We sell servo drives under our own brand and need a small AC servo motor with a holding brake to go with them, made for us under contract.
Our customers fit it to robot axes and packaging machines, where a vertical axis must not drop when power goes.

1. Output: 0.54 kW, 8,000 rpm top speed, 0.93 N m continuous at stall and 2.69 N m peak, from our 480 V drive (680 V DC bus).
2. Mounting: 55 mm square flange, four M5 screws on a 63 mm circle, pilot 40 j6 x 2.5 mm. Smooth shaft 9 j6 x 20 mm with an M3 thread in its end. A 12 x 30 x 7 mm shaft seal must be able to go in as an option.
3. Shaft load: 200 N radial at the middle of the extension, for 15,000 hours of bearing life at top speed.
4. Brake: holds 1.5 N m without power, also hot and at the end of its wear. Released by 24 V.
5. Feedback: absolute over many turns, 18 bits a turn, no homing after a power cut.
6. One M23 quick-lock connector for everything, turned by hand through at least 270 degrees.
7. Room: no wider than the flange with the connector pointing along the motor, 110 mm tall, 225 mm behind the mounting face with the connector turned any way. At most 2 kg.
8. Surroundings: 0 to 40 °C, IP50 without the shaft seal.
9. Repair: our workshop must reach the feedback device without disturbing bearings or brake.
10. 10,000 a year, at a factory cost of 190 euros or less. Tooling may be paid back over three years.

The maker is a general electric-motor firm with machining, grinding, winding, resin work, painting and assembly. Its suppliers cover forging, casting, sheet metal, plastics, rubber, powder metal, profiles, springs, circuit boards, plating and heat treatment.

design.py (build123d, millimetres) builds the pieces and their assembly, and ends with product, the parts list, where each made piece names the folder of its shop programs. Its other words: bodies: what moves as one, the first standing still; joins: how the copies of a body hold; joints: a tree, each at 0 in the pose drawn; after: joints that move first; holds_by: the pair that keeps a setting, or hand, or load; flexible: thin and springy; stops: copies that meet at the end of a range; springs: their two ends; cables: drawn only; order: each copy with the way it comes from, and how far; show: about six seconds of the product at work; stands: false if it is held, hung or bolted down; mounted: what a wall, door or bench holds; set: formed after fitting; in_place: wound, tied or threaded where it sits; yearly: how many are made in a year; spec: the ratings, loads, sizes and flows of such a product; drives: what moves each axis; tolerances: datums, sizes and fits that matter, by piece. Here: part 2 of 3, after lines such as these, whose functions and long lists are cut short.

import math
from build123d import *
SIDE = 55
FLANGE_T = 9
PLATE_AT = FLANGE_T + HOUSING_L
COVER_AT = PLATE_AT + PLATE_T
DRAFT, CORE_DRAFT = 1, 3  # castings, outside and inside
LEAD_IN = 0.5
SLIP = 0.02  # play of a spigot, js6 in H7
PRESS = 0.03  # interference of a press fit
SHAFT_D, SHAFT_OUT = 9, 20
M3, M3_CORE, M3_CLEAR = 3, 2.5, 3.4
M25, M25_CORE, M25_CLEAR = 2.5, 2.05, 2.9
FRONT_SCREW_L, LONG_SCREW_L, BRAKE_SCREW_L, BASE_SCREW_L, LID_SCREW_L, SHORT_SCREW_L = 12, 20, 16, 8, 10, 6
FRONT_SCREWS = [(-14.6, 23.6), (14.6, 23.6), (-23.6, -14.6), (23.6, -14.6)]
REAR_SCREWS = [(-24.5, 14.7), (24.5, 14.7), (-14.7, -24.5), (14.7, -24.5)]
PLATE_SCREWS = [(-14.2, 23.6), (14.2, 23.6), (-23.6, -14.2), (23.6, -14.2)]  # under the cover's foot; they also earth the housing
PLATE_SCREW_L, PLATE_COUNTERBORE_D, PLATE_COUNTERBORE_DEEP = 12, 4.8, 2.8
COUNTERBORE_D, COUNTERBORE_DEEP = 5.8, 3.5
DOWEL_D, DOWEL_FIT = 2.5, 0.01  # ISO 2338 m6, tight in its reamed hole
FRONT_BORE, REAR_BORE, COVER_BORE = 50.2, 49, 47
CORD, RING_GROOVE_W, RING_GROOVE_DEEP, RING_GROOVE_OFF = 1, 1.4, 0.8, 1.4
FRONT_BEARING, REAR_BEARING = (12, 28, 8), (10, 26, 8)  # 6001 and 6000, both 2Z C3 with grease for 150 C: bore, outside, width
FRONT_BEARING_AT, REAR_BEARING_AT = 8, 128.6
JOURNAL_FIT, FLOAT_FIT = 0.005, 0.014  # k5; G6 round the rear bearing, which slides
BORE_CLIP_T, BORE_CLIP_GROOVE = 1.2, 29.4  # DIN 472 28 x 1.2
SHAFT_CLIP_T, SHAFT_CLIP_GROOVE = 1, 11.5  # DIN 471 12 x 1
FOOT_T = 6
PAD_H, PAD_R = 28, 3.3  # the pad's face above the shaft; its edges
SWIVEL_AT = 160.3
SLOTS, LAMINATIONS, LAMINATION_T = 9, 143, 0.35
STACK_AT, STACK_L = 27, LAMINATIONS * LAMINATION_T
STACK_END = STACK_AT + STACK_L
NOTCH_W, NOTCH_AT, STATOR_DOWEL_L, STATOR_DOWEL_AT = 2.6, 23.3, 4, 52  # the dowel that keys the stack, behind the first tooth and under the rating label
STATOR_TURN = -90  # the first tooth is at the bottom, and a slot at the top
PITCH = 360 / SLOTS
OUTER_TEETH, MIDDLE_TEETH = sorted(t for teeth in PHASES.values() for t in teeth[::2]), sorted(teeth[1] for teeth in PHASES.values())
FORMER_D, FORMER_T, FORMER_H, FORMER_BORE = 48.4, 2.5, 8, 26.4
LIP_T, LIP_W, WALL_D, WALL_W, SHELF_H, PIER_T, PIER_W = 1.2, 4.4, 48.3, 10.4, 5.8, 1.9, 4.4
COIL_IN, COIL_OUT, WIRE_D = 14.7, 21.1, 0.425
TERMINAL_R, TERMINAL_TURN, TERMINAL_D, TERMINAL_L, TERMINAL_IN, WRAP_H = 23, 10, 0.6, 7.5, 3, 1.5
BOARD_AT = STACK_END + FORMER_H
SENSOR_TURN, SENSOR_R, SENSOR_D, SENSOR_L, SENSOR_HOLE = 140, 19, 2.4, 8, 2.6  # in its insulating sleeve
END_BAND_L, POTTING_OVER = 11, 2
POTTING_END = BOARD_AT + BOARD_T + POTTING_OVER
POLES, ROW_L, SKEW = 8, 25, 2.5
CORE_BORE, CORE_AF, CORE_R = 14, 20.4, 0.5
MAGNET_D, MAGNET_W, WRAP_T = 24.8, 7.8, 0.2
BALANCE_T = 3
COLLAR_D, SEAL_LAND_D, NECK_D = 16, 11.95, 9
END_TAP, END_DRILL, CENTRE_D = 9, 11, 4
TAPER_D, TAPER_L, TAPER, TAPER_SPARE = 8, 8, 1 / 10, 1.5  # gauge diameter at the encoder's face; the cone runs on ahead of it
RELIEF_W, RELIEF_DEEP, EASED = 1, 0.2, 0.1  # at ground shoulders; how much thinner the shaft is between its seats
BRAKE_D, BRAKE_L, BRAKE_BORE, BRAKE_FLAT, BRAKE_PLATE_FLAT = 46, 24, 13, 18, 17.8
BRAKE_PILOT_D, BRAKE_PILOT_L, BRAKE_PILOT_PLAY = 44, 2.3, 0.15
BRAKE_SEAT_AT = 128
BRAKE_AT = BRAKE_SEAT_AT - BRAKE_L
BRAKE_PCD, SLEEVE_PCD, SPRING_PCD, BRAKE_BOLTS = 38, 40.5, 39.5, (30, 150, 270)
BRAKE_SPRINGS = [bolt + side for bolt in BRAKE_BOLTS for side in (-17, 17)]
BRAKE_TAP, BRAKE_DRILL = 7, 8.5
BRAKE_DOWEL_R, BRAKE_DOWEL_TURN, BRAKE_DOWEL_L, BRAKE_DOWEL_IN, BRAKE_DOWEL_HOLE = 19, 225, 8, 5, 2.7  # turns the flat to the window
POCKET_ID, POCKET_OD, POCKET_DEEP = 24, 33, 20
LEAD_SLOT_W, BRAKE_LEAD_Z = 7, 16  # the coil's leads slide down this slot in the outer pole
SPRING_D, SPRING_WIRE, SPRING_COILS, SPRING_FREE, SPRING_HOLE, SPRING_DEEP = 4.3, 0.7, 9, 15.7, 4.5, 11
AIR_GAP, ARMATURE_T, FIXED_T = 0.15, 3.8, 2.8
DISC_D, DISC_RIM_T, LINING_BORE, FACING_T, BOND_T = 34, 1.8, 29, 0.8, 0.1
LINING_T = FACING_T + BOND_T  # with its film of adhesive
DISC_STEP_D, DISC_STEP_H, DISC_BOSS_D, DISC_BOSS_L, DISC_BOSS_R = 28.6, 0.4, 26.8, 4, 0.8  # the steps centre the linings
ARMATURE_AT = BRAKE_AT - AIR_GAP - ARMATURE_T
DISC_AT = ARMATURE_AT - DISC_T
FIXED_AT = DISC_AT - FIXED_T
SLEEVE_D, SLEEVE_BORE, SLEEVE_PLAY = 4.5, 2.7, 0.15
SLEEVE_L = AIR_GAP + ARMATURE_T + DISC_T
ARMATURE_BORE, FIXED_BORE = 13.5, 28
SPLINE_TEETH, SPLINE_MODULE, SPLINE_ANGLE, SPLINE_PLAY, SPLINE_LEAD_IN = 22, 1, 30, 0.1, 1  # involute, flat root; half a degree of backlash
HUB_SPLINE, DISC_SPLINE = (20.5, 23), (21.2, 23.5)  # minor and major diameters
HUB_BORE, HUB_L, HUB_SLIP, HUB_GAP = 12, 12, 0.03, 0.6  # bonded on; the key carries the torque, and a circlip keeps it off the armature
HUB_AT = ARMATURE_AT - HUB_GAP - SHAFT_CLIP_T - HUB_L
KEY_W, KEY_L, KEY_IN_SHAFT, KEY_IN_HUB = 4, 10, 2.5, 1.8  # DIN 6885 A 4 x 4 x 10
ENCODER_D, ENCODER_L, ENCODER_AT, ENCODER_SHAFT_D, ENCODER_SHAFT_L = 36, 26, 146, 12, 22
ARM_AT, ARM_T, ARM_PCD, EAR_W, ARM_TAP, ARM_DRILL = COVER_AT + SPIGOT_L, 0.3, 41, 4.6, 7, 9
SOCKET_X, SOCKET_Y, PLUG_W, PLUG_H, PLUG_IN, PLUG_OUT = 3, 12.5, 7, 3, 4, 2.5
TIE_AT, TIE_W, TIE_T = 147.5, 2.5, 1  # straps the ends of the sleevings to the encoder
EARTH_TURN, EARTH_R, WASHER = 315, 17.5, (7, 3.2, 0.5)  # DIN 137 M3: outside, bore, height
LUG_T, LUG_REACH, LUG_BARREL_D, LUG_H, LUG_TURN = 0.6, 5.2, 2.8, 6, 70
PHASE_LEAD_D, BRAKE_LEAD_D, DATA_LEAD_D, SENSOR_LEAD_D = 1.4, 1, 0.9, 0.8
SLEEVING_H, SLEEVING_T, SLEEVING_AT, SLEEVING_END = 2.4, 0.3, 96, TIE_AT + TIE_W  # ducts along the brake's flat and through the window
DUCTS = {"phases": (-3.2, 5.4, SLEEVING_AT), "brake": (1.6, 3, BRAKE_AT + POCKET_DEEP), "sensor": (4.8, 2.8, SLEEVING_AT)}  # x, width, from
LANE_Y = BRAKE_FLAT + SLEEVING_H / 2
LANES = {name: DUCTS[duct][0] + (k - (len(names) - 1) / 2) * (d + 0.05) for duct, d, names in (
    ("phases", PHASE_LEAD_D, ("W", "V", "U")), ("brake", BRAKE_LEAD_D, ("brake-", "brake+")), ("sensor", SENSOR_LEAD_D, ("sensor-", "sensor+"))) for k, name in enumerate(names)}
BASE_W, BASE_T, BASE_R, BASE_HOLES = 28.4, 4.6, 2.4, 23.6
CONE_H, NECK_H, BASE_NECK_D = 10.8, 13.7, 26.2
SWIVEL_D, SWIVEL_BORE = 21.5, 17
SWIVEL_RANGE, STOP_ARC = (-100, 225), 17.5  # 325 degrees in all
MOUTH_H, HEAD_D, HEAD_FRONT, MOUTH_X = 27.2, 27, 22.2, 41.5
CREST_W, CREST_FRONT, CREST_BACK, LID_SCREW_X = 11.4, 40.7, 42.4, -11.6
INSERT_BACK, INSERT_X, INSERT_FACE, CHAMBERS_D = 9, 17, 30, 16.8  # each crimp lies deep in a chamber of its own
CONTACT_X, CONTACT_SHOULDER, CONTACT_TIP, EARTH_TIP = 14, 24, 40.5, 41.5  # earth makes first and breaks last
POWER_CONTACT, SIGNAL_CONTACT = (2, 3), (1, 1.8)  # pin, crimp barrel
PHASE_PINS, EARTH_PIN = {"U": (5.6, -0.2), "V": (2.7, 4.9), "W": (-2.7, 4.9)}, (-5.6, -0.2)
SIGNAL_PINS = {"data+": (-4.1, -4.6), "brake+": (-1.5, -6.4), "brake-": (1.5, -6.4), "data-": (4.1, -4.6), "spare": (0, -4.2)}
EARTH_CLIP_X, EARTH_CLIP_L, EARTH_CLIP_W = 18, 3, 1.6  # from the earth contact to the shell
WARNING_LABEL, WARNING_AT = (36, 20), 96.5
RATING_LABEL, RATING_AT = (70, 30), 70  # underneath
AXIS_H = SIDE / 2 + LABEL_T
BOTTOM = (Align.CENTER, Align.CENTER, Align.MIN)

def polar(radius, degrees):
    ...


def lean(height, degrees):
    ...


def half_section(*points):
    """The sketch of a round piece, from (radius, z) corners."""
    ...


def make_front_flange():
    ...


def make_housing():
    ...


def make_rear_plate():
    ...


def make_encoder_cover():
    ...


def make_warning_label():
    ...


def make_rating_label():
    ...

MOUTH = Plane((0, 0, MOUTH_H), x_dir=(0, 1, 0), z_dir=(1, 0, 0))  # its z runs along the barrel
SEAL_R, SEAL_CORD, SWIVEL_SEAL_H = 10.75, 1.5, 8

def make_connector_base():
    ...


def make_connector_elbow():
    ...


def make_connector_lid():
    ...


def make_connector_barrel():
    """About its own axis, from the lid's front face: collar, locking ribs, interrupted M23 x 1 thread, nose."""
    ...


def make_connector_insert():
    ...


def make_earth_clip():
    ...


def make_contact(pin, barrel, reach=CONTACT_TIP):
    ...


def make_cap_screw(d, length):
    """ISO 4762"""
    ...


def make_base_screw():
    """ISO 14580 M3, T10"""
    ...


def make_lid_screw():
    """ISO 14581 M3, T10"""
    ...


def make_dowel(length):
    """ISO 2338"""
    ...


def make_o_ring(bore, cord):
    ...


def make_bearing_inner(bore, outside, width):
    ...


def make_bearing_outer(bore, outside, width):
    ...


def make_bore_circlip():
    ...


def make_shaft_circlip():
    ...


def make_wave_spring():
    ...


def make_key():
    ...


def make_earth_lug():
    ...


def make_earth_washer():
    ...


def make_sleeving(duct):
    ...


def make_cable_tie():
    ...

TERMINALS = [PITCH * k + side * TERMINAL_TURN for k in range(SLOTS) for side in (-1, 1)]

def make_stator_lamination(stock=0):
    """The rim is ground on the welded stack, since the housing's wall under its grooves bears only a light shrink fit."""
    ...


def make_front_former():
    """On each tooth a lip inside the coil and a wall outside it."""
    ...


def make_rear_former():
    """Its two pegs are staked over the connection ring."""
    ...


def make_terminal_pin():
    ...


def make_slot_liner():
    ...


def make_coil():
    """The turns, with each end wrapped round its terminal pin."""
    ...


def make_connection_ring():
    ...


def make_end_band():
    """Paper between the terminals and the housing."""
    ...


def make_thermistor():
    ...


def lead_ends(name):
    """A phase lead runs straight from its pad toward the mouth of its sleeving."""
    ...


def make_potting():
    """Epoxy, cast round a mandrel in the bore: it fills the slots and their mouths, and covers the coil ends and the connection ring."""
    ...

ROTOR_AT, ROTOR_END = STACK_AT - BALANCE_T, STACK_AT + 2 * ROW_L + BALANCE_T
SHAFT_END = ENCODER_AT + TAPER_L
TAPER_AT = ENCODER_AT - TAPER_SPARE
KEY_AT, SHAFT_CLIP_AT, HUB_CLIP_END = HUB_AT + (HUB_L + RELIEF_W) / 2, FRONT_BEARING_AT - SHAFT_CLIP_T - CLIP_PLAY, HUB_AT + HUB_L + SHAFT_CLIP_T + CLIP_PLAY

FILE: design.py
# The ground seats: diameter, from, to. Each but the seal land has a relief at its shoulder.
OUTPUT_SEAT = (SHAFT_D, -SHAFT_OUT, 0)
SEAL_LAND = (SEAL_LAND_D, 0.6, SHAFT_CLIP_AT)
FRONT_JOURNAL = (FRONT_BEARING[0] + JOURNAL_FIT, FRONT_BEARING_AT, FRONT_BEARING_AT + FRONT_BEARING[2])
CORE_SEAT = (CORE_BORE + PRESS, ROTOR_AT, ROTOR_END + 0.5)
HUB_SEAT = (HUB_BORE - HUB_SLIP, HUB_AT, HUB_CLIP_END + 2)
REAR_JOURNAL = (REAR_BEARING[0] + JOURNAL_FIT, REAR_BEARING_AT, REAR_BEARING_AT + REAR_BEARING[2] + 0.4)


def shaft_outline():
    """(radius, z) from the output end to the encoder's taper, without the grooves."""
    land, collar = SEAL_LAND_D / 2, COLLAR_D / 2
    front = [(SHAFT_D / 2 - LEAD_IN, -SHAFT_OUT), (SHAFT_D / 2, LEAD_IN - SHAFT_OUT), (SHAFT_D / 2, 0), (land - 0.3, 0), (land, SEAL_LAND[1]), (land, SHAFT_CLIP_AT), (FRONT_JOURNAL[0] / 2, FRONT_JOURNAL[1]),
             (FRONT_JOURNAL[0] / 2, FRONT_JOURNAL[2]), (collar - 0.2, FRONT_JOURNAL[2]), (collar, FRONT_JOURNAL[2] + 0.2), (collar, ROTOR_AT)]
    rear = []
    for (d, start, end), eased, shoulder in ((CORE_SEAT, CORE_BORE - EASED, HUB_AT), (HUB_SEAT, HUB_BORE - EASED, REAR_BEARING_AT), (REAR_JOURNAL, NECK_D, TAPER_AT - LEAD_IN)):
        rear += [(d / 2, start), (d / 2, end), (eased / 2, end + 1), (eased / 2, shoulder)]
    return front + rear + [((TAPER_D + TAPER * TAPER_SPARE) / 2, TAPER_AT), ((TAPER_D - TAPER * TAPER_L) / 2, SHAFT_END)]


def shaft_grooves():
    """(root diameter, from, to): the circlips' grooves and the reliefs."""
    clips = [(SHAFT_CLIP_GROOVE, SHAFT_CLIP_AT, FRONT_BEARING_AT), (SHAFT_CLIP_GROOVE, HUB_AT + HUB_L, HUB_CLIP_END)]
    before = [(round(d) - 2 * RELIEF_DEEP, end - RELIEF_W, end) for d, _, end in (OUTPUT_SEAT, FRONT_JOURNAL)]
    behind = [(round(d) - 2 * RELIEF_DEEP, start, start + RELIEF_W) for d, start, _ in (CORE_SEAT, HUB_SEAT, REAR_JOURNAL)]
    return [*clips, *before, *behind]


def make_shaft():
    with BuildPart() as shaft:
        revolve(half_section((0, -SHAFT_OUT), *shaft_outline(), (0, SHAFT_END)), Axis.Z)
        for root, start, end in shaft_grooves():
            revolve(half_section((root / 2, start), (COLLAR_D, start), (COLLAR_D, end), (root / 2, end)), Axis.Z, mode=Mode.SUBTRACT)
        # Each end is tapped M3, behind a 60 degree centre
        for z, way in ((-SHAFT_OUT, 1), (SHAFT_END, -1)):
            hole = [(0, 0), (CENTRE_D / 2, 0), (M3 / 2, lean((CENTRE_D - M3) / 2, 60)), (M3 / 2, END_TAP), (M3_CORE / 2, END_TAP), (M3_CORE / 2, END_DRILL), (0, END_DRILL + lean(M3_CORE / 2, 31))]
            revolve(half_section(*[(r, z + way * deep) for r, deep in hole]), Axis.Z, mode=Mode.SUBTRACT)
        with BuildSketch(Plane((0, HUB_BORE / 2 - KEY_IN_SHAFT, KEY_AT), x_dir=(0, 0, 1), z_dir=(0, 1, 0))):
            SlotOverall(KEY_L, KEY_W)
        extrude(amount=KEY_W, mode=Mode.SUBTRACT)
    return shaft.part


def bore_lead_in(bore):
    return half_section((0, 0), (bore / 2 + LEAD_IN, 0), (bore / 2, LEAD_IN), (0, LEAD_IN))


def make_rotor_core():
    with BuildPart() as core:
        with BuildSketch() as section:
            RegularPolygon(CORE_AF / 2, POLES, major_radius=False, rotation=180 / POLES)
            fillet(section.vertices(), CORE_R)
            Circle(CORE_BORE / 2, mode=Mode.SUBTRACT)
        extrude(amount=ROW_L)
        revolve(bore_lead_in(CORE_BORE), Axis.Z, mode=Mode.SUBTRACT)
    return core.part


def make_magnet():
    """A loaf on the core's flat at +x. They are magnetised on the rotor, north and south in turn."""
    with BuildPart() as magnet:
        with BuildSketch():
            with Locations((CORE_AF / 2, 0)):
                Rectangle(MAGNET_D, MAGNET_W, align=(Align.MIN, Align.CENTER))
            Circle(MAGNET_D / 2, mode=Mode.INTERSECT)
        extrude(amount=ROW_L)
    return magnet.part


def make_tube(outside, bore, length):
    with BuildPart() as tube:
        Cylinder(outside / 2, length, align=BOTTOM)
        Hole(bore / 2)
    return tube.part


def make_balance_ring():
    # Without the small holes that balancing drills into it
    with BuildPart() as ring:
        add(make_tube(MAGNET_D, CORE_BORE, BALANCE_T))
        revolve(bore_lead_in(CORE_BORE), Axis.Z, mode=Mode.SUBTRACT)
    return ring.part


def make_rotor_wrap():
    return make_tube(MAGNET_D + 2 * WRAP_T, MAGNET_D, 2 * ROW_L + BALANCE_T)


# ======== Brake

def brake_outline(flat):
    """Round, with a flat on top for the leads."""
    with BuildSketch() as outline:
        Circle(BRAKE_D / 2)
        with Locations((0, flat)):
            Rectangle(BRAKE_D, BRAKE_D, align=(Align.CENTER, Align.MIN), mode=Mode.SUBTRACT)
        fillet([v for v in outline.vertices() if abs(v.Y - flat) < 0.01], 3)
    return outline.sketch


def coil_pocket():
    """Open through the outer pole at the flat, so that the coil goes in with its leads on."""
    with BuildSketch() as pocket:
        Circle(POCKET_OD / 2)
        Rectangle(LEAD_SLOT_W, BRAKE_D, align=(Align.CENTER, Align.MIN))
        fillet([v for v in pocket.vertices() if 0 < v.Y < BRAKE_FLAT], 0.5)
        Circle(POCKET_ID / 2, mode=Mode.SUBTRACT)
    return pocket.sketch


def make_brake_body():
    pilot, shoulder = BRAKE_PILOT_D / 2, BRAKE_L - BRAKE_PILOT_L
    with BuildPart() as body:
        extrude(brake_outline(BRAKE_FLAT), amount=BRAKE_L)
        Hole(BRAKE_BORE / 2)
        extrude(coil_pocket(), amount=POCKET_DEEP, mode=Mode.SUBTRACT)
        revolve(half_section((pilot - LEAD_IN, BRAKE_L), (pilot, BRAKE_L - LEAD_IN), (pilot, shoulder), (BRAKE_D, shoulder), (BRAKE_D, BRAKE_L)), Axis.Z, mode=Mode.SUBTRACT)
        with Locations(*[polar(SPRING_PCD / 2, a) for a in BRAKE_SPRINGS]):
            Cylinder(SPRING_HOLE / 2, SPRING_DEEP, align=BOTTOM, mode=Mode.SUBTRACT)
        with PolarLocations(SLEEVE_PCD / 2, 3, BRAKE_BOLTS[0]):
            Cylinder(M25 / 2, BRAKE_TAP, align=BOTTOM, mode=Mode.SUBTRACT)
            Cylinder(M25_CORE / 2, BRAKE_DRILL, align=BOTTOM, mode=Mode.SUBTRACT)
        with Locations((0, 0, BRAKE_L)):
            with PolarLocations(BRAKE_PCD / 2, 3, BRAKE_BOLTS[0]):
                Hole(M25 / 2, BRAKE_TAP)
                Hole(M25_CORE / 2, BRAKE_DRILL)
            with Locations(polar(BRAKE_DOWEL_R, BRAKE_DOWEL_TURN)):
                Hole((DOWEL_D - DOWEL_FIT) / 2, BRAKE_DOWEL_IN + 0.5)
    return body.part


def make_brake_coil():
    return make_tube(POCKET_OD - 0.2, POCKET_ID + 0.2, POCKET_DEEP - 1)


def make_armature():
    """Its three notches slide on the sleeves and carry half of the torque."""
    with BuildPart() as armature:
        with BuildSketch() as outline:
            add(brake_outline(BRAKE_PLATE_FLAT))
            with PolarLocations(SLEEVE_PCD / 2 + SLEEVE_D / 2, 3, BRAKE_BOLTS[0]):
                SlotCenterToCenter(SLEEVE_D, SLEEVE_D + SLEEVE_PLAY, mode=Mode.SUBTRACT)
            fillet([v for v in outline.vertices() if any(math.dist((v.X, v.Y), polar(BRAKE_D / 2, a)) < 0.6 * SLEEVE_D for a in BRAKE_BOLTS)], 1.5)
            Circle(ARMATURE_BORE / 2, mode=Mode.SUBTRACT)
        extrude(amount=ARMATURE_T)
    return armature.part


def make_fixed_plate():
    with BuildPart() as plate:
        extrude(brake_outline(BRAKE_PLATE_FLAT), amount=FIXED_T)
        Hole(FIXED_BORE / 2)
        with PolarLocations(SLEEVE_PCD / 2, 3, BRAKE_BOLTS[0]):
            Hole(M25_CLEAR / 2)
    return plate.part


def spline_outline(minor, major, play=0):
    """The involute spline, with a tooth on +y."""
    pitch = SPLINE_MODULE * SPLINE_TEETH / 2
    pressure = lambda r: math.acos(pitch * math.cos(math.radians(SPLINE_ANGLE)) / r)
    involute = lambda r: math.tan(pressure(r)) - pressure(r)
    half = lambda r: math.degrees((math.pi * SPLINE_MODULE / 2 - play) / 2 / pitch + involute(pitch) - involute(r))
    radii = (minor / 2, (minor + major) / 4, major / 2)
    with BuildSketch() as outline:
        with BuildLine():
            for k in range(SPLINE_TEETH):
                tooth, following = (90 + 360 * n / SPLINE_TEETH for n in (k, k + 1))
                rising = ThreePointArc(*[polar(r, tooth - half(r)) for r in radii])
                falling = ThreePointArc(*[polar(r, tooth + half(r)) for r in reversed(radii)])
                ThreePointArc(rising @ 1, polar(major / 2, tooth), falling @ 0)
                ThreePointArc(falling @ 1, polar(minor / 2, (tooth + following) / 2), polar(minor / 2, following - half(minor / 2)))
        make_face()
    return outline.sketch


def disc_section(bore, stock=0):
    """(radius, z) round the disc, with the rim's front face at z = 0: lead-in, boss, step, rim, step."""
    boss, step, rim, mouth = DISC_BOSS_D / 2, DISC_STEP_D / 2 + stock, DISC_D / 2, DISC_SPLINE[1] / 2 + 0.2
    back, nose = DISC_RIM_T + DISC_STEP_H, -DISC_BOSS_L
    return [(bore / 2, nose + lean(mouth - bore / 2, 30)), (mouth, nose), (boss - lean(DISC_BOSS_L - DISC_STEP_H, DRAFT), nose), (boss, -DISC_STEP_H), (step, -DISC_STEP_H), (step, -stock), (rim, -stock),
            (rim, DISC_RIM_T + stock), (step, DISC_RIM_T + stock), (step, back), (bore / 2, back)]


def round_disc(*section):
    """The disc before it is broached, with a fillet at the root of its boss."""
    with BuildPart() as disc:
        revolve(half_section(*section), Axis.Z)
        fillet(disc.edges().filter_by(GeomType.CIRCLE).filter_by(lambda e: abs(e.radius - DISC_BOSS_D / 2) < 0.01), DISC_BOSS_R)
    return disc.part


def make_friction_disc():
    """The carrier of the two linings. It floats on the hub's spline."""
    with BuildPart() as disc:
        add(round_disc(*disc_section(DISC_SPLINE[0] - 1)))
        extrude(spline_outline(*DISC_SPLINE), amount=2 * DISC_BOSS_L, both=True, mode=Mode.SUBTRACT)
    return disc.part


def make_friction_lining():
    return make_tube(DISC_D, LINING_BORE, LINING_T)


def hub_blank():
    with BuildPart() as hub:
        with BuildSketch():
            add(spline_outline(*HUB_SPLINE, SPLINE_PLAY))
            Circle(HUB_BORE / 2, mode=Mode.SUBTRACT)
            RectangleRounded(KEY_W, HUB_BORE / 2 + KEY_IN_HUB, 0.15, align=(Align.CENTER, Align.MIN), mode=Mode.SUBTRACT)
        extrude(amount=HUB_L)
        revolve(bore_lead_in(HUB_BORE), Axis.Z, mode=Mode.SUBTRACT)
    return hub.part


def hub_lead_in():
    """(radius, z) over the rear ends of the teeth."""
    return [(HUB_SPLINE[0] / 2 + 0.2, HUB_L), (HUB_SPLINE[1] / 2 + 0.2, HUB_L - SPLINE_LEAD_IN)]


def make_brake_hub():
    with BuildPart() as hub:
        add(hub_blank())
        revolve(half_section(*hub_lead_in(), (HUB_SPLINE[1], HUB_L)), Axis.Z, mode=Mode.SUBTRACT)
    return hub.part


def make_brake_sleeve():
    return make_tube(SLEEVE_D, SLEEVE_BORE, SLEEVE_L)


def make_brake_spring():
    return make_tube(SPRING_D, SPRING_D - 2 * SPRING_WIRE, SPRING_DEEP + AIR_GAP)


# ======== Encoder (bought), from its front face

def plug_outline(z, grip=0):
    with BuildSketch(Plane.XY.offset(z)) as outline:
        with Locations((SOCKET_X, SOCKET_Y)):
            Rectangle(PLUG_W + grip, PLUG_H + grip)
        with Locations((SOCKET_X + PLUG_W / 4, SOCKET_Y + PLUG_H / 2)):
            Rectangle(1, 1.2)  # its key
    return outline.sketch


def make_encoder_body():
    bore, collar, r = ENCODER_SHAFT_D / 2 + 0.05, ARM_AT + ARM_T - ENCODER_AT, ENCODER_D / 2
    with BuildPart() as body:
        revolve(half_section((bore, collar), (12, collar), (12, 0), (r, 0), (r, 8), (r - 0.3, 8), (r - 0.3, ENCODER_L - 1), (r - 1.3, ENCODER_L), (bore, ENCODER_L)), Axis.Z)
        extrude(plug_outline(ENCODER_L), amount=-PLUG_IN, mode=Mode.SUBTRACT)
        with BuildSketch(Plane.XY.offset(ARM_AT - ENCODER_AT)):  # the spring torque arm
            SlotCenterToCenter(ARM_PCD, EAR_W)
            Circle(15.5)
            Circle(8, mode=Mode.SUBTRACT)
            for start in (-60, 120):  # slits, so that it gives in all ways but torsion
                SlotArc(Edge.make_circle(13, start_angle=start, end_angle=start + 120), 1, mode=Mode.SUBTRACT)
            with PolarLocations(ARM_PCD / 2, 2):
                Circle(M25_CLEAR / 2, mode=Mode.SUBTRACT)
        extrude(amount=ARM_T)
    return body.part


def make_encoder_shaft():
    socket = lambda z: ((TAPER_D - TAPER * z) / 2, z)
    with BuildPart() as shaft:
        revolve(half_section(socket(0.5), (ENCODER_SHAFT_D / 2, 0.5), (ENCODER_SHAFT_D / 2, ENCODER_SHAFT_L), (M3_CLEAR / 2, ENCODER_SHAFT_L), (M3_CLEAR / 2, TAPER_L + 1), socket(TAPER_L + 1)), Axis.Z)
    return shaft.part


def make_encoder_plug():
    with BuildPart() as plug:
        extrude(plug_outline(ENCODER_L - PLUG_IN, PRESS), amount=PLUG_IN + PLUG_OUT)
    return plug.part


# ======== Assembly

MOTOR = Plane((0, 0, AXIS_H), x_dir=(0, -1, 0), z_dir=(-1, 0, 0)).location
PAD = Pos(-SWIVEL_AT, 0, AXIS_H + PAD_H)
FLIP = Rot(180, 0, 0)
RING_MID = RING_GROOVE_OFF + RING_GROOVE_W / 2
RING_SEATS = [bore - 2 * RING_GROOVE_DEEP for bore in (FRONT_BORE, REAR_BORE, COVER_BORE)]  # stock rings of the next whole size below stretch onto these


def at(depth, turn=0, across=(0, 0)):
    return MOTOR * Pos(*across, depth) * Rot(0, 0, turn)


def on_stator(depth, turn=0):
    return at(depth, STATOR_TURN + turn)


def on_circle(depth, diameter, turn):
    return at(depth, 0, polar(diameter / 2, turn))


def duct(name):
    x, _, start = DUCTS[name]
    return at(start, 0, (x, LANE_Y))


def in_mouth(x, across=(0, 0)):
    return PAD * MOUTH.location * Pos(*across, x)


if __name__ == "__main__":
    lamination, liner, coil, core, magnet = make_stator_lamination(), make_slot_liner(), make_coil(), make_rotor_core(), make_magnet()
    balance_ring, sleeve, spring, base_screw = make_balance_ring(), make_brake_sleeve(), make_brake_spring(), make_base_screw()
    front_screw, long_screw, brake_screw = make_cap_screw(M3, FRONT_SCREW_L), make_cap_screw(M3, LONG_SCREW_L), make_cap_screw(M25, BRAKE_SCREW_L)
    arm_screw, plate_screw, power_contact, signal_contact = make_cap_screw(M25, SHORT_SCREW_L), make_cap_screw(M25, PLATE_SCREW_L), make_contact(*POWER_CONTACT), make_contact(*SIGNAL_CONTACT)
    terminal_pin, lining, shaft_circlip = make_terminal_pin(), make_friction_lining(), make_shaft_circlip()
    assembly = Compound(children=[
        at(FLANGE_T) * make_housing(),  # Housing-1
        at(0) * make_front_flange(),  # Front flange-1
        at(PLATE_AT) * make_rear_plate(),  # Rear plate-1
        at(COVER_AT) * make_encoder_cover(),  # Encoder cover-1
        *[at(COUNTERBORE_DEEP, 0, p) * FLIP * front_screw for p in FRONT_SCREWS],  # Flange screw, thread lock
        *[at(COVER_AT - PLATE_COUNTERBORE_DEEP, 0, p) * plate_screw for p in PLATE_SCREWS],  # Rear plate screw, thread lock
        *[at(COVER_AT + FOOT_T, 0, p) * long_screw for p in REAR_SCREWS],  # Cover screw, thread lock
        at(FLANGE_T + RING_MID) * make_o_ring(RING_SEATS[0], CORD),  # Flange O-ring-1
        at(PLATE_AT - RING_MID) * make_o_ring(RING_SEATS[1], CORD),  # Plate O-ring-1
        at(COVER_AT + RING_MID) * make_o_ring(RING_SEATS[2], CORD),  # Cover O-ring-1
        Pos(-WARNING_AT, 0, AXIS_H + SIDE / 2) * make_warning_label(),  # Warning label-1
        Pos(-RATING_AT, 0, 0) * make_rating_label(),  # Rating label-1
        *[on_stator(STACK_AT + k * LAMINATION_T) * lamination for k in range(LAMINATIONS)],  # Stator lamination
        on_stator(STACK_AT) * FLIP * make_front_former(),  # Front coil former-1
        on_stator(STACK_END) * make_rear_former(),  # Rear coil former-1
        *[on_stator(STACK_AT - FORMER_T, (k + 0.5) * PITCH) * liner for k in range(SLOTS)],  # Slot liner
        *[on_stator(STACK_END + SHELF_H - TERMINAL_IN, a) * Pos(TERMINAL_R, 0) * terminal_pin for a in TERMINALS],  # Terminal pin

        *[on_stator(STACK_AT, tooth) * coil for tooth in OUTER_TEETH],  # Stator coil
        *[on_stator(STACK_AT, tooth) * coil for tooth in MIDDLE_TEETH],  # Stator coil, counter-wound
        on_stator(BOARD_AT) * make_connection_ring(),  # Connection ring-1
        on_stator(STACK_END) * make_end_band(),  # End band-1
        on_stator(STATOR_DOWEL_AT) * Pos(SIDE / 2 - 0.1, 0) * Rot(0, -90, 0) * make_dowel(STATOR_DOWEL_L),  # Stator dowel-1
        on_stator(POTTING_END - SENSOR_L, SENSOR_TURN) * Pos(SENSOR_R, 0) * make_thermistor(),  # Thermistor-1
        on_stator(STACK_AT) * make_potting(),  # Stator potting-1
        at(0) * make_shaft(),  # Shaft-1
        *[at(depth) * balance_ring for depth in (ROTOR_AT, ROTOR_END - BALANCE_T)],  # Balance ring
        *[at(STACK_AT + row * ROW_L, row * SKEW) * core for row in (0, 1)],  # Rotor core
        *[at(STACK_AT + row * ROW_L, row * SKEW + k * 360 / POLES) * magnet for row in (0, 1) for k in range(POLES)],  # Rotor magnet
        at(STACK_AT - BALANCE_T / 2) * make_rotor_wrap(),  # Rotor wrap-1
        at(FRONT_BEARING_AT) * make_bearing_inner(*FRONT_BEARING),  # Front bearing inner ring-1
        at(FRONT_BEARING_AT) * make_bearing_outer(*FRONT_BEARING),  # Front bearing outer ring-1
        at(REAR_BEARING_AT) * make_bearing_inner(*REAR_BEARING),  # Rear bearing inner ring-1
        at(REAR_BEARING_AT) * make_bearing_outer(*REAR_BEARING),  # Rear bearing outer ring-1
        at(FRONT_BEARING_AT - BORE_CLIP_T) * make_bore_circlip(),  # Bore circlip-1
        *[at(depth) * shaft_circlip for depth in (FRONT_BEARING_AT - SHAFT_CLIP_T, HUB_AT + HUB_L)],  # Shaft circlip
        at(REAR_BEARING_AT + REAR_BEARING[2]) * make_wave_spring(),  # Wave spring-1
        at(KEY_AT) * Plane((0, HUB_BORE / 2 - KEY_IN_SHAFT, 0), x_dir=(0, 0, 1), z_dir=(0, 1, 0)).location * make_key(),  # Hub key-1
        at(HUB_AT) * make_brake_hub(),  # Brake hub-1
        at(DISC_AT + LINING_T) * make_friction_disc(),  # Friction disc-1
        *[at(depth) * lining for depth in (DISC_AT, ARMATURE_AT - LINING_T)],  # Friction lining
        at(BRAKE_AT) * make_brake_body(),  # Brake body-1
        at(BRAKE_AT + 1) * make_brake_coil(),  # Brake coil-1
        on_circle(BRAKE_SEAT_AT - BRAKE_DOWEL_IN, 2 * BRAKE_DOWEL_R, BRAKE_DOWEL_TURN) * make_dowel(BRAKE_DOWEL_L),  # Brake dowel-1
        at(ARMATURE_AT) * make_armature(),  # Brake armature-1
        at(FIXED_AT) * make_fixed_plate(),  # Brake fixed plate-1
        *[on_circle(DISC_AT, SLEEVE_PCD, a) * sleeve for a in BRAKE_BOLTS],  # Brake sleeve
        *[on_circle(BRAKE_AT - AIR_GAP, SPRING_PCD, a) * spring for a in BRAKE_SPRINGS],  # Brake spring
        *[on_circle(FIXED_AT, SLEEVE_PCD, a) * FLIP * brake_screw for a in BRAKE_BOLTS],  # Fixed plate screw, thread lock
        *[on_circle(COVER_AT, BRAKE_PCD, a) * brake_screw for a in BRAKE_BOLTS],  # Brake mounting screw, thread lock
        duct("phases") * make_sleeving("phases"),  # Lead sleeving-1
        duct("brake") * make_sleeving("brake"),  # Brake lead sleeving-1
        duct("sensor") * make_sleeving("sensor"),  # Sensor lead sleeving-1
        at(COVER_AT, EARTH_TURN) * Pos(EARTH_R, 0) * Rot(0, 0, LUG_TURN) * make_earth_lug(),  # Earth lug-1
        at(COVER_AT + LUG_T, 0, polar(EARTH_R, EARTH_TURN)) * make_earth_washer(),  # Earth washer-1
        at(COVER_AT + LUG_T + WASHER[2], 0, polar(EARTH_R, EARTH_TURN)) * make_cap_screw(M3, SHORT_SCREW_L),  # Earth screw-1
        at(ENCODER_AT) * make_encoder_body(),  # Encoder body-1
        at(ENCODER_AT) * make_encoder_shaft(),  # Encoder shaft-1
        at(ENCODER_AT) * make_encoder_plug(),  # Encoder plug-1
        at(ENCODER_AT + ENCODER_SHAFT_L) * long_screw,  # Encoder screw, thread lock-1
        *[at(ARM_AT + ARM_T, 0, polar(ARM_PCD / 2, a)) * arm_screw for a in (0, 180)],  # Torque arm screw, thread lock
        at(TIE_AT) * make_cable_tie(),  # Cable tie-1
        PAD * make_connector_base(),  # Connector base-1
        PAD * make_connector_elbow(),  # Connector elbow-1
        PAD * Pos(0, 0, SWIVEL_SEAL_H) * make_o_ring(SWIVEL_D - 2.2, SEAL_CORD),  # Swivel O-ring-1
        PAD * Pos(0, 0, 0.6) * make_o_ring(2 * SEAL_R - SEAL_CORD, SEAL_CORD),  # Base O-ring-1
        *[PAD * Pos(0, 0, BASE_T) * place * base_screw for place in GridLocations(BASE_HOLES, BASE_HOLES, 2, 2)],  # Connector screw
        PAD * make_connector_lid(),  # Connector lid-1
        in_mouth(HEAD_FRONT) * make_connector_barrel(),  # Connector barrel-1
        in_mouth(INSERT_X) * make_connector_insert(),  # Connector insert-1
        in_mouth(EARTH_CLIP_X) * make_earth_clip(),  # Connector earth clip-1
        *[in_mouth(CONTACT_X, p) * power_contact for p in PHASE_PINS.values()],  # Power contact
        in_mouth(CONTACT_X, EARTH_PIN) * make_contact(*POWER_CONTACT, EARTH_TIP),  # Earth contact-1
        *[in_mouth(CONTACT_X, p) * signal_contact for p in SIGNAL_PINS.values()],  # Signal contact
        PAD * Pos(LID_SCREW_X, 0, CREST_BACK - 0.6) * make_lid_screw(),  # Lid screw-1
    ])


# ======== Leads

REARWARD, FORWARD, UP, DOWN = [-1, 0, 0], [1, 0, 0], [0, 0, 1], [0, 0, -1]
LOOP_R, LOOP_ARC, BEND, RISE_Y = 20.6, 60, 4.5, 25.5  # service loops lie round the encoder, so that the cover can be drawn off it
# Each loop: its way round, the radius of its first bend and that of its turn, and the x where it rises through the pad
LOOPS = {"U": (1, 8, 4.5, -1.5), "V": (1, 6.5, 6, -1.5), "W": (1, 5, 7.5, -1.5), "brake+": (-1, 4, 4.3, 3), "brake-": (-1, 5.1, 3.2, 3)}
EARTH_RISER, DATA_RISER_AT = (3.8, 163.2), 166.5  # x and depth
RISERS = {"U": 0, "V": -3, "W": -3, "PE": 0, "brake+": 4, "brake-": 4, "data+": 2.5, "data-": 2.5}  # in the elbow, ahead of the swivel axis
PINS = {**PHASE_PINS, "PE": EARTH_PIN, **SIGNAL_PINS}
PLUG_WAYS = {"data-": -2.25, "data+": -0.75, "sensor-": 0.75, "sensor+": 2.25}
OVER_ENCODER_Y = 19.6


def point(across, depth):
    return [round(v, 3) for v in at(depth, 0, across).position]


def heading(vector):
    return [round(v, 3) for v in (Location(MOTOR.position).inverse() * MOTOR * Pos(vector.normalized())).position]


def along_lane(name, start):
    return [["frame", point((LANES[name], LANE_Y), depth), REARWARD] for depth in (start, SLEEVING_END)]


def round_axis(degrees, depth, way, rearward=0, radius=LOOP_R):
    x, y = polar(1, degrees)
    return ["frame", point(polar(radius, degrees), depth), heading(Vector(-way * y, way * x, rearward))]


def rise(x, depth, way):
    """Off the loop and up into the pad's hole."""
    return [round_axis(math.degrees(math.acos(x / LOOP_R)) + 18 * way, depth, -way), ["frame", point((x, RISE_Y), depth), UP]]


def service_loop(name):
    way, bend, turn, riser = LOOPS[name]
    start, far = math.degrees(math.atan2(LANE_Y, LANES[name])), 90 + way * LOOP_ARC
    out, back = SLEEVING_END + bend, SLEEVING_END + bend + 2 * turn
    return [round_axis(start + way * math.degrees(bend / LOOP_R), out, way), round_axis(far, out, way), round_axis(far + way * math.degrees(turn / LOOP_R), out + turn, 0, 1),
            round_axis(far, back, -way), *rise(riser, back - 3, way)]


def up_to_contact(name):
    """Free to twist in the neck, and round the elbow to the contact's crimp."""
    x, y, z = RISERS[name] - SWIVEL_AT, PINS[name][0], AXIS_H + PAD_H + MOUTH_H + PINS[name][1]
    return [["connector head", [x, y, AXIS_H + PAD_H + NECK_H], UP], ["connector head", [x, y, z - BEND], UP], ["connector head", [x + BEND, y, z], FORWARD], ["connector head", [CONTACT_X - SWIVEL_AT, y, z], FORWARD]]


def out_of_plug(name, height):
    back, loop = ENCODER_AT + ENCODER_L + PLUG_OUT, (height - SOCKET_Y) / 2
    return [["frame", point((SOCKET_X + PLUG_WAYS[name], y), depth), way] for y, depth, way in ((SOCKET_Y, back, REARWARD), (SOCKET_Y + loop, back + loop, UP), (height, back, FORWARD))]


def phase_lead(name):
    pad, mouth = lead_ends(name)
    straight = [["frame", point((p.X, p.Y), p.Z), heading(mouth - pad)] for p in (pad, mouth - 2 * (mouth - pad).normalized())]
    return [*straight, *along_lane(name, SLEEVING_AT), *service_loop(name), *up_to_contact(name)]


def brake_lead(name):
    start, bend = BRAKE_AT + BRAKE_LEAD_Z, 3 * BRAKE_LEAD_D
    return [["frame", point((LANES[name], LANE_Y - bend), start), UP], *along_lane(name, start + bend), *service_loop(name), *up_to_contact(name)]


def data_lead(name):
    x = SOCKET_X + PLUG_WAYS[name]
    over = [["frame", point((x, OVER_ENCODER_Y), DATA_RISER_AT + BEND), FORWARD], ["frame", point((x, OVER_ENCODER_Y + BEND), DATA_RISER_AT), UP]]
    return [*out_of_plug(name, OVER_ENCODER_Y), *over, *up_to_contact(name)]


def sensor_lead(name):
    """Out of the thermistor's sleeve, through a sleeving of its own, and under the loops to the encoder's plug."""
    side, turn = LANES[name] - DUCTS["sensor"][0], SENSOR_TURN + STATOR_TURN
    start = [["frame", point(polar(SENSOR_R + side, turn), POTTING_END), REARWARD], round_axis(turn + 13, (POTTING_END + SLEEVING_AT) / 2, 1, 0.25, LOOP_R - 0.9 + side),
             ["frame", point((DUCTS["sensor"][0] + 0.7 * side, LANE_Y + 0.7 * side), SLEEVING_AT), REARWARD]]
    low = math.sqrt((ENCODER_D / 2 + SENSOR_LEAD_D) ** 2 - LANES[name] ** 2)
    return [*start, *along_lane(name, BRAKE_AT), ["frame", point((LANES[name], low), SLEEVING_END + 4), REARWARD],
            *[[body, place, [-v for v in way]] for body, place, way in reversed(out_of_plug(name, low + 0.3))]]


def earth_lead():
    crimp = at(COVER_AT + LUG_H, EARTH_TURN) * Pos(EARTH_R, 0) * Rot(0, 0, LUG_TURN) * Pos(LUG_REACH, 0)
    loop = [round_axis(-30, 164, 0, 1), round_axis(-10, 171, 1), round_axis(24, 167, 1, -0.6)]
    return [["frame", list(crimp.position), REARWARD], *loop, *rise(*EARTH_RISER, -1), *up_to_contact("PE")]


def copies(name, count):
    return [f"{name}-{k + 1}" for k in range(count)]


def body_ring(seat):
    return {"bought": f"O-ring {int(seat)} x {CORD}, FKM 75", "material": "rubber FKM", "finish": "black rubber", "grams": 0.2}


def winding(hand):
    return {"bought": f"enamelled copper winding wire {WIRE_D} mm, class H, 70 turns {hand} seen from the bore, 1.1 ohm", "material": "copper", "finish": "copper", "grams": 11.6}


def sleeving(bore, grams):
    return {"bought": f"silicone glass sleeving, {bore} mm bore, 4 kV", "material": "silicone", "finish": "#b5482f rubber", "grams": grams}


def places(band, *faces):
    return [{"at": [r, 0, z], "place": band} for r, z in faces]


def fits(size, position, *rounds):
    return [{"at": [d / 2, 0, z], "size": size, **({"position": position} if position else {})} for d, z in rounds]


def spigot_fits(bore, root, way):
    """A spigot runs true to its piece's bearing seat; the groove's floor sets the O-ring's squeeze."""
    return fits("js6", 0.03, (bore - SLIP, root + way * (RING_GROOVE_OFF + RING_GROOVE_W + LEAD_IN))) + fits("js9", None, (bore - 2 * RING_GROOVE_DEEP, root + way * RING_MID))


def one_by_one(names, way, travel):
    return [{"put": [name], "from": way, "travel": travel} for name in names]


def outward(degrees):
    return [0, -math.cos(math.radians(degrees)), math.sin(math.radians(degrees))]


STACK, LINERS, MAGNETS = copies("Stator lamination", LAMINATIONS), copies("Slot liner", SLOTS), copies("Rotor magnet", 2 * POLES)
COILS = [name for _, name in sorted(zip(OUTER_TEETH + MIDDLE_TEETH, copies("Stator coil", len(OUTER_TEETH)) + copies("Stator coil, counter-wound", len(MIDDLE_TEETH))))]  # tooth by tooth
TERMINAL_PINS, LININGS = copies("Terminal pin", len(TERMINALS)), copies("Friction lining", 2)
SLEEVINGS = ["Lead sleeving-1", "Brake lead sleeving-1", "Sensor lead sleeving-1"]
CONTACTS = [*copies("Power contact", 3), "Earth contact-1", *copies("Signal contact", 5)]
PAINT, CAST = "#2b292d paint", {"material": "aluminium A380", "finish": "#2b292d paint"}
ENCODER = "absolute multi-turn encoder, 18 bit, two-wire digital link 7 to 12 V, 36 mm, taper 1:10, with spring torque arm"
SWIVEL = "M23 angled receptacle, flange and elbow with friction swivel of 325 degrees"
HEAD = "M23 x 1 quick-lock receptacle head, 630 V"
M3_THREAD = lambda male, start, end: [{"male": male, "d": M3, "pitch": 0.5, "from": start, "to": end}]

product = {
    "name": "AC servo motor with holding brake, 55 mm flange, 0.54 kW",
    "yearly": 10000,
    "pieces": {
        "Housing": {"folder": "housing", "material": "aluminium 6061-T6", "finish": PAINT},
        "Front flange": {"folder": "front_flange", **CAST, "inside": "aluminium"},
        "Rear plate": {"folder": "rear_plate", **CAST},
        "Encoder cover": {"folder": "encoder_cover", **CAST},
        "Warning label": {"folder": "warning_label", "material": "PET", "finish": "white plastic"},
        "Rating label": {"folder": "rating_label", "material": "PET", "finish": "white plastic"},
        "Stator lamination": {"folder": "stator_lamination", "material": "electrical steel M270-35A", "finish": "steel"},
        "Front coil former": {"folder": "front_coil_former", "material": "PBT-GF30 V0", "finish": "#e6dfc8 plastic"},
        "Rear coil former": {"folder": "rear_coil_former", "material": "PBT-GF30 V0", "finish": "#e6dfc8 plastic", "set": True},
        "Connection ring": {"folder": "connection_ring", "material": "FR4", "finish": "green"},
        "Shaft": {"folder": "shaft", "material": "alloy steel 42CrMo4", "finish": "bright steel"},
        "Rotor core": {"folder": "rotor_core", "material": "sintered steel", "finish": "steel"},
        "Balance ring": {"folder": "balance_ring", "material": "sintered bronze", "finish": "bronze"},
        "Brake hub": {"folder": "brake_hub", "material": "sintered steel", "finish": "steel"},
        "Friction disc": {"folder": "friction_disc", "material": "bakelite", "finish": "#4a3b2e plastic"},
        "Brake body": {"folder": "brake_body", "material": "sintered steel", "finish": "blackened steel"},  # plain iron powder without carbon, which is magnetically soft
        "Brake armature": {"folder": "brake_armature", "material": "steel DC01", "finish": "nickel"},
        "Brake fixed plate": {"folder": "brake_fixed_plate", "material": "steel DC01", "finish": "nickel"},
        "Brake sleeve": {"folder": "brake_sleeve", "material": "free-cutting steel 11SMnPb30", "finish": "steel"},
        "Brake spring": {"folder": "brake_spring", "material": "spring steel", "finish": "steel"},
        # Of coils, liners, potting and wrap only the wire, paper, resin and tape are bought; the maker winds, cuts, creases and pours them
        "Stator coil": winding("clockwise"),
        "Stator coil, counter-wound": winding("counter-clockwise"),
        "Terminal pin": {"bought": f"tinned bronze bobbin terminal pin {TERMINAL_D} x {TERMINAL_L}", "material": "phosphor bronze", "finish": "tin", "grams": 0.02},
        "Slot liner": {"bought": "aramid slot paper 0.2 mm, class H, 55 wide", "material": "aramid paper", "finish": "#f0ead6 plastic", "grams": 0.28},
        "End band": {"bought": f"self-adhesive aramid insulating tape 0.2 mm, class H, {END_BAND_L} wide", "material": "aramid paper", "finish": "#f0ead6 plastic", "grams": 0.3},
        "Stator potting": {"bought": "two-part epoxy potting resin, class F", "material": "epoxy resin", "finish": "clear", "grams": 41},
        "Thermistor": {"bought": "winding thermistor, NTC 10 k, 180 C, sleeved for reinforced insulation, 4 kV", "material": "polyimide", "finish": "blue plastic", "grams": 0.08},
        "Stator dowel": {"bought": f"ISO2338 {DOWEL_D}x{STATOR_DOWEL_L}"},
        "Brake dowel": {"bought": f"ISO2338 {DOWEL_D}x{BRAKE_DOWEL_L}"},
        "Rotor magnet": {"bought": "neodymium loaf magnet N42SH, 25 x 7.8 x 2.2", "material": "neodymium", "finish": "nickel", "grams": 2.9},
        "Rotor wrap": {"bought": "resin-impregnated glass banding tape 0.2 mm", "material": "glass fibre tape", "finish": "#c9b98a plastic", "grams": 1.6},
        "Brake coil": {"bought": "potted brake coil 24 V 9 W, 64 ohm, class H", "material": "copper", "finish": "copper", "grams": 42},
        # Six springs press with 160 N: the linings hold 2 N m, and the rated 1.5 N m down to a friction of 0.3
        "Friction lining": {"bought": f"ground organic holding-brake lining {DISC_D} x {LINING_BORE} x {LINING_T:g} with its heat-curing adhesive film of {BOND_T}, static friction 0.4, 0.35 at 150 C", "material": "friction compound", "finish": "#6b6258 plastic", "grams": 0.4},
        "Front bearing inner ring": {"bought": "BEARING 6001"},
        "Front bearing outer ring": {"bought": "BEARING 6001"},
        "Rear bearing inner ring": {"bought": "BEARING 6000"},
        "Rear bearing outer ring": {"bought": "BEARING 6000"},
        "Bore circlip": {"bought": "bore circlip DIN 472 28 x 1.2, groove 29.4 x 1.3", "material": "spring steel", "finish": "blackened spring steel", "grams": 1.8, "flexible": True},
        "Shaft circlip": {"bought": "shaft circlip DIN 471 12 x 1, groove 11.5 x 1.1", "material": "spring steel", "finish": "blackened spring steel", "grams": 0.5, "flexible": True},
        "Wave spring": {"bought": "wave spring washer for bearing 6000, 25.6 x 21.4 x 0.3, 40 N", "material": "spring steel", "finish": "bright steel", "grams": 0.4, "flexible": True},
        "Hub key": {"bought": "parallel key DIN6885 A 4 x 4 x 10, steel C45", "material": "steel C45", "finish": "bright steel", "grams": 1.2},
        "Flange O-ring": body_ring(RING_SEATS[0]),
        "Plate O-ring": body_ring(RING_SEATS[1]),
        "Cover O-ring": body_ring(RING_SEATS[2]),
        "Base O-ring": {"bought": "ORING 20x1.5"},
        "Flange screw, thread lock": {"bought": f"ISO4762 M3x{FRONT_SCREW_L}"},
        "Cover screw, thread lock": {"bought": f"ISO4762 M3x{LONG_SCREW_L}", "finish": PAINT},
        "Rear plate screw, thread lock": {"bought": f"ISO4762 M2.5x{PLATE_SCREW_L}"},
        "Brake mounting screw, thread lock": {"bought": f"ISO4762 M2.5x{BRAKE_SCREW_L}"},
        "Encoder screw, thread lock": {"bought": f"ISO4762 M3x{LONG_SCREW_L}"},
        "Fixed plate screw, thread lock": {"bought": f"ISO4762 M2.5x{BRAKE_SCREW_L}"},
        "Earth washer": {"bought": "DIN137 M3"},
        "Earth screw": {"bought": f"ISO4762 M3x{SHORT_SCREW_L}"},
        "Torque arm screw, thread lock": {"bought": f"ISO4762 M2.5x{SHORT_SCREW_L}"},
        "Connector screw": {"bought": f"Torx cheese head screw ISO 14580 M3x{BASE_SCREW_L}, thread lock", "material": "steel", "finish": PAINT, "grams": 0.8, "threads": M3_THREAD(True, [0, 0, 0], [0, 0, -BASE_SCREW_L])},
        "Lid screw": {"bought": f"Torx countersunk screw ISO 14581 M3x{LID_SCREW_L}, thread lock", "material": "steel", "finish": PAINT, "grams": 0.6, "threads": M3_THREAD(True, [0, 0, -1.8], [0, 0, -LID_SCREW_L])},
        "Earth lug": {"bought": "crimp ring terminal M3, upright barrel, 0.5-1.5 mm2", "material": "copper", "finish": "tin", "grams": 0.4},
        "Lead sleeving": sleeving(4, 0.3),
        "Brake lead sleeving": sleeving(2.2, 0.1),
        "Sensor lead sleeving": sleeving(2, 0.2),
        "Cable tie": {"bought": "cable tie 2.5 x 200, heat-stabilised", "material": "PA6", "finish": "white plastic", "grams": 0.4},
        "Encoder body": {"bought": ENCODER, "material": "aluminium", "finish": "aluminium", "grams": 62},
        "Encoder shaft": {"bought": ENCODER, "material": "stainless steel", "finish": "bright steel", "grams": 15},
        "Encoder plug": {"bought": "keyed 4-way crimp plug, 1.5 mm pitch, friction lock", "material": "PA6", "finish": "white plastic", "grams": 0.3},
        "Connector base": {"bought": SWIVEL, "material": "zinc", "finish": PAINT, "grams": 27},
        "Connector elbow": {"bought": SWIVEL, "material": "zinc", "finish": PAINT, "grams": 40, "threads": M3_THREAD(False, [LID_SCREW_X, 0, MOUTH_H + HEAD_D / 2 - 1.7], [LID_SCREW_X, 0, CREST_BACK - LID_SCREW_L - 2])},
        "Swivel O-ring": {"bought": SWIVEL, "material": "rubber FKM", "finish": "black rubber", "grams": 0.2},
        "Connector lid": {"bought": HEAD, "material": "zinc", "finish": PAINT, "grams": 38},
        "Connector barrel": {"bought": HEAD, "material": "zinc", "finish": "nickel", "grams": 12},
        "Connector insert": {"bought": HEAD, "material": "PA6-GF30 V0", "finish": "#7a1f1a plastic", "grams": 7},
        "Connector earth clip": {"bought": HEAD, "material": "phosphor bronze", "finish": "tin", "grams": 0.1},
        "Power contact": {"bought": "M23 crimp pin contact 2 mm, 30 A", "material": "brass", "finish": "gold", "grams": 1},
        "Earth contact": {"bought": "M23 crimp pin contact 2 mm, 30 A, leading", "material": "brass", "finish": "gold", "grams": 1},
        "Signal contact": {"bought": "M23 crimp pin contact 1 mm, 7 A", "material": "brass", "finish": "gold", "grams": 0.4},
    },
    "bodies": {
        "frame": ["Housing-1"],
        # The friction disc turns with the hub, but floats on it along the shaft
        "rotor": ["Shaft-1", *copies("Balance ring", 2), *copies("Rotor core", 2), *MAGNETS, "Rotor wrap-1", "Front bearing inner ring-1", "Rear bearing inner ring-1",
                  *copies("Shaft circlip", 2), "Hub key-1", "Brake hub-1", "Friction disc-1", *LININGS, "Encoder shaft-1", "Encoder screw, thread lock-1"],
        "armature": ["Brake armature-1"],
        "connector head": ["Connector elbow-1", "Swivel O-ring-1", "Connector lid-1", "Connector barrel-1", "Connector insert-1", "Connector earth clip-1", "Lid screw-1", *CONTACTS],
    },
    "joins": [
        *[[a, b, "weld"] for a, b in zip(STACK, STACK[1:])],  # three laser seams along the stack
        *[[sheet, "Housing-1", "press"] for sheet in STACK],  # shrunk in at 180 C, on a mandrel that turns the notch to the dowel's hole
        ["Stator dowel-1", "Housing-1", "press"],
        *[[coil, former, "tie"] for coil in COILS for former in ("Front coil former-1", "Rear coil former-1")],
        *[[pin, other, how] for k, pin in enumerate(TERMINAL_PINS) for other, how in (("Rear coil former-1", "overmould"), (COILS[k // 2], "solder"), ("Connection ring-1", "solder"))],
        ["End band-1", "Rear coil former-1", "glue"],
        *[[liner, coil, "glue"] for liner, coil in zip(LINERS, COILS)],  # the resin soaks in between them
        ["Rear coil former-1", "Connection ring-1", "stake"],
        *[["Stator potting-1", other, "glue"] for other in ("Housing-1", "Thermistor-1", "Front coil former-1", "Rear coil former-1", *COILS)],
        *[[part, "Shaft-1", "press"] for part in (*copies("Balance ring", 2), *copies("Rotor core", 2), "Front bearing inner ring-1", "Rear bearing inner ring-1")],
        ["Brake hub-1", "Shaft-1", "glue"],  # retaining compound
        *[[lining, "Friction disc-1", "glue"] for lining in LININGS],  # cured between platens on stops, which hold the whole disc's thickness within 0.02
        *[[magnet, f"Rotor core-{k // POLES + 1}", "glue"] for k, magnet in enumerate(MAGNETS)],
        *[["Rotor wrap-1", under, "glue"] for under in (*MAGNETS, *copies("Balance ring", 2))],
        ["Brake coil-1", "Brake body-1", "glue"],  # potted in
        ["Brake dowel-1", "Brake body-1", "press"],
        *[[name, "Brake body-1", "glue"] for name in SLEEVINGS],
        ["Cable tie-1", "Encoder body-1", "tie"],
        ["Encoder plug-1", "Encoder body-1", "press"],  # its friction lock lets go by hand
        *[[contact, "Connector insert-1", "press"] for contact in CONTACTS],  # they latch, and come out with a tool
        ["Warning label-1", "Housing-1", "glue"],
        ["Rating label-1", "Housing-1", "glue"],
    ],
    "joints": [
        {"name": "shaft", "type": "hinge", "on": "frame", "moves": "rotor", "at": [0, 0, AXIS_H], "axis": FORWARD, "after": {"brake release": AIR_GAP}},
        # The brake coil pulls the armature against its six springs
        {"name": "brake release", "type": "slide", "on": "frame", "moves": "armature", "at": [-BRAKE_AT, 0, AXIS_H], "axis": REARWARD, "range": [0, AIR_GAP]},
        {"name": "connector swivel", "type": "hinge", "on": "frame", "moves": "connector head", "at": [-SWIVEL_AT, 0, AXIS_H + PAD_H], "axis": UP, "range": list(SWIVEL_RANGE),
         "holds_by": ["Swivel O-ring-1", "Connector base-1"]},
    ],
    "stops": [
        {"joint": "brake release", "at": 0, "between": ["Brake armature-1", "Friction lining-2"]},
        {"joint": "brake release", "at": AIR_GAP, "between": ["Brake armature-1", "Brake body-1"]},
        *[{"joint": "connector swivel", "at": end, "between": ["Connector elbow-1", "Connector base-1"]} for end in SWIVEL_RANGE],
    ],
    "springs": [{"copy": f"Brake spring-{k + 1}", "from": ["frame", point(polar(SPRING_PCD / 2, a), BRAKE_AT + SPRING_DEEP)], "to": ["armature", point(polar(SPRING_PCD / 2, a), BRAKE_AT - AIR_GAP)]}
                for k, a in enumerate(BRAKE_SPRINGS)],
    "drives": [{"joint": "shaft", "by": ["Stator coil-1", "Rotor magnet-8"], "rated": 0.93, "peak": 2.69, "speed": 48000, "brake": True}],
    # All rails come from the servo drive in the cabinet, through the one connector; it has the fuses and the overload trip, and its safe torque-off is the stop circuit.
    #   Motor: three-phase PWM from a 680 V bus, 1.8 A rms at stall, 6.2 A at peak; contacts U, V, W; 0.5 mm2 leads to the connection ring and its star of nine coils.
    #   Earth: contact PE, which leads the others; a clip to the connector's shell, and a 0.5 mm2 lead to the lug on the rear plate, whose own screws carry it on to the housing.
    #   Brake: 24 V, 0.38 A from the drive's brake output, which has the surge suppressor; contacts brake+ and brake-; two leads to the coil.
    #   Encoder: 7 to 12 V, 0.15 A on the data pair from the drive's feedback port; contacts data+ and data-; two leads to the plug.
    #   Thermistor: read by the encoder; two leads to the same plug, in a sleeving apart from the phases.
    # All leads have PTFE insulation for 1000 V. The stator's are threaded through their sleevings before the rotor unit goes in, and drawn taut as it does.
    # They are threaded through cover and elbow as these go on, and crimped before the head is closed
    "cables": [
        *[{"d": PHASE_LEAD_D, "finish": f"{colour} plastic", "through": phase_lead(name)} for name, colour in (("U", "brown"), ("V", "black"), ("W", "blue"))],
        {"d": PHASE_LEAD_D, "finish": "green plastic", "through": earth_lead()},
        *[{"d": BRAKE_LEAD_D, "finish": f"{colour} plastic", "through": brake_lead(name)} for name, colour in (("brake+", "red"), ("brake-", "white"))],
        *[{"d": DATA_LEAD_D, "finish": f"{colour} plastic", "through": data_lead(name)} for name, colour in (("data+", "grey"), ("data-", "blue"))],
        *[{"d": SENSOR_LEAD_D, "finish": "yellow plastic", "through": sensor_lead(name)} for name in ("sensor+", "sensor-")],
    ],
    "order": [
        {"group": "terminal former", "steps": [{"put": TERMINAL_PINS}, {"put": ["Rear coil former-1"], "from": FORWARD, "travel": 10}]},  # the pins stand in the mould
        {"group": "stator", "steps": [
            {"put": STACK[:1]},
            *one_by_one(STACK[1:], REARWARD, 5),
            {"put": ["Front coil former-1"], "from": FORWARD, "travel": 10},
            {"put": ["@terminal former"], "from": REARWARD, "travel": 10},
            {"put": LINERS, "from": REARWARD, "travel": 65},
            {"put": COILS, "in_place": "wound"},
            {"put": ["Connection ring-1"], "from": REARWARD, "travel": 10},
            {"put": ["End band-1"], "in_place": "wound"},
        ]},
        {"group": "disc", "steps": [{"put": ["Friction disc-1"]}, {"put": LININGS[:1], "from": FORWARD, "travel": 10}, {"put": LININGS[1:], "from": REARWARD, "travel": 10}]},
        {"group": "brake", "steps": [
            {"put": ["Brake body-1"]},
            {"put": ["Brake coil-1"], "from": FORWARD, "travel": 20},
            {"put": ["Brake dowel-1"], "from": REARWARD, "travel": 10},
            {"put": copies("Brake spring", 6), "from": FORWARD, "travel": 15},
            {"put": ["Brake armature-1"], "from": FORWARD, "travel": 10},
            {"put": copies("Brake sleeve", 3), "from": FORWARD, "travel": 10},
            {"put": ["@disc"], "from": FORWARD, "travel": 10},
            {"put": ["Brake fixed plate-1"], "from": FORWARD, "travel": 10},
            {"put": copies("Fixed plate screw, thread lock", 3), "from": FORWARD, "travel": 20},
            {"put": SLEEVINGS, "from": UP, "travel": 10},
        ]},
        {"group": "rear end", "steps": [
            {"put": ["Rear plate-1"]},
            {"put": ["Plate O-ring-1"], "from": FORWARD, "travel": 8},
            {"put": ["Cover O-ring-1"], "from": REARWARD, "travel": 8},
            {"put": ["Wave spring-1"], "from": FORWARD, "travel": 15},
        ]},
        {"group": "rotor unit", "steps": [
            {"put": ["Shaft-1"]},
            *one_by_one(["Balance ring-1", "Rotor core-1", "Rotor core-2", "Balance ring-2"], REARWARD, 135),
            *[{"put": [magnet], "from": outward(k // POLES * SKEW + k * 360 / POLES), "travel": 8} for k, magnet in enumerate(MAGNETS)],
            {"put": ["Rotor wrap-1"], "in_place": "wound"},
            {"put": ["Hub key-1"], "from": UP, "travel": 12},
            {"put": ["Brake hub-1"], "from": REARWARD, "travel": 70},
            {"put": ["Shaft circlip-2"], "from": REARWARD, "travel": 60},
            {"put": ["@brake"], "from": REARWARD, "travel": 65},  # released by 24 V, so that the lead-ins centre the disc as the shaft is turned
            {"put": ["Rear bearing inner ring-1", "Rear bearing outer ring-1"], "from": REARWARD, "travel": 30},
            {"put": ["@rear end"], "from": REARWARD, "travel": 35},
            {"put": copies("Brake mounting screw, thread lock", 3), "from": REARWARD, "travel": 40},
        ]},
        {"group": "flange", "steps": [{"put": ["Front flange-1"]}, {"put": ["Flange O-ring-1"], "from": REARWARD, "travel": 8}]},
        {"group": "head", "steps": [
            {"put": ["Connector lid-1", "Connector barrel-1", "Connector insert-1", "Connector earth clip-1"]},
            {"put": CONTACTS, "from": REARWARD, "travel": 50},
        ]},
        {"put": ["Housing-1"]},
        {"put": ["@stator"], "from": FORWARD, "travel": 85},
        {"put": ["Stator dowel-1"], "from": DOWN, "travel": 10},
        {"put": ["Thermistor-1"], "from": REARWARD, "travel": 60},
        {"put": ["Stator potting-1"], "in_place": "poured"},
        {"put": ["@flange"], "from": FORWARD, "travel": 15},
        {"put": copies("Flange screw, thread lock", 4), "from": FORWARD, "travel": 20},
        {"put": ["@rotor unit"], "from": REARWARD, "travel": 160},  # a fixture keeps the magnets off the bore
        {"put": copies("Rear plate screw, thread lock", 4), "from": REARWARD, "travel": 25},
        {"put": ["Front bearing inner ring-1", "Front bearing outer ring-1"], "from": FORWARD, "travel": 40},
        {"put": ["Bore circlip-1"], "from": FORWARD, "travel": 30},
        {"put": ["Shaft circlip-1"], "from": FORWARD, "travel": 30},
        *one_by_one(["Earth lug-1", "Earth washer-1", "Earth screw-1"], REARWARD, 25),
        {"put": ["Encoder body-1", "Encoder shaft-1"], "from": REARWARD, "travel": 20},
        {"put": ["Encoder screw, thread lock-1"], "from": REARWARD, "travel": 30},
        {"put": copies("Torque arm screw, thread lock", 2), "from": REARWARD, "travel": 40},
        {"put": ["Encoder plug-1"], "from": REARWARD, "travel": 10},
        {"put": ["Cable tie-1"], "in_place": "tied"},
        {"put": ["Encoder cover-1"], "from": REARWARD, "travel": 45},
        {"put": copies("Cover screw, thread lock", 4), "from": REARWARD, "travel": 60},
        {"put": ["Base O-ring-1"], "from": UP, "travel": 10},
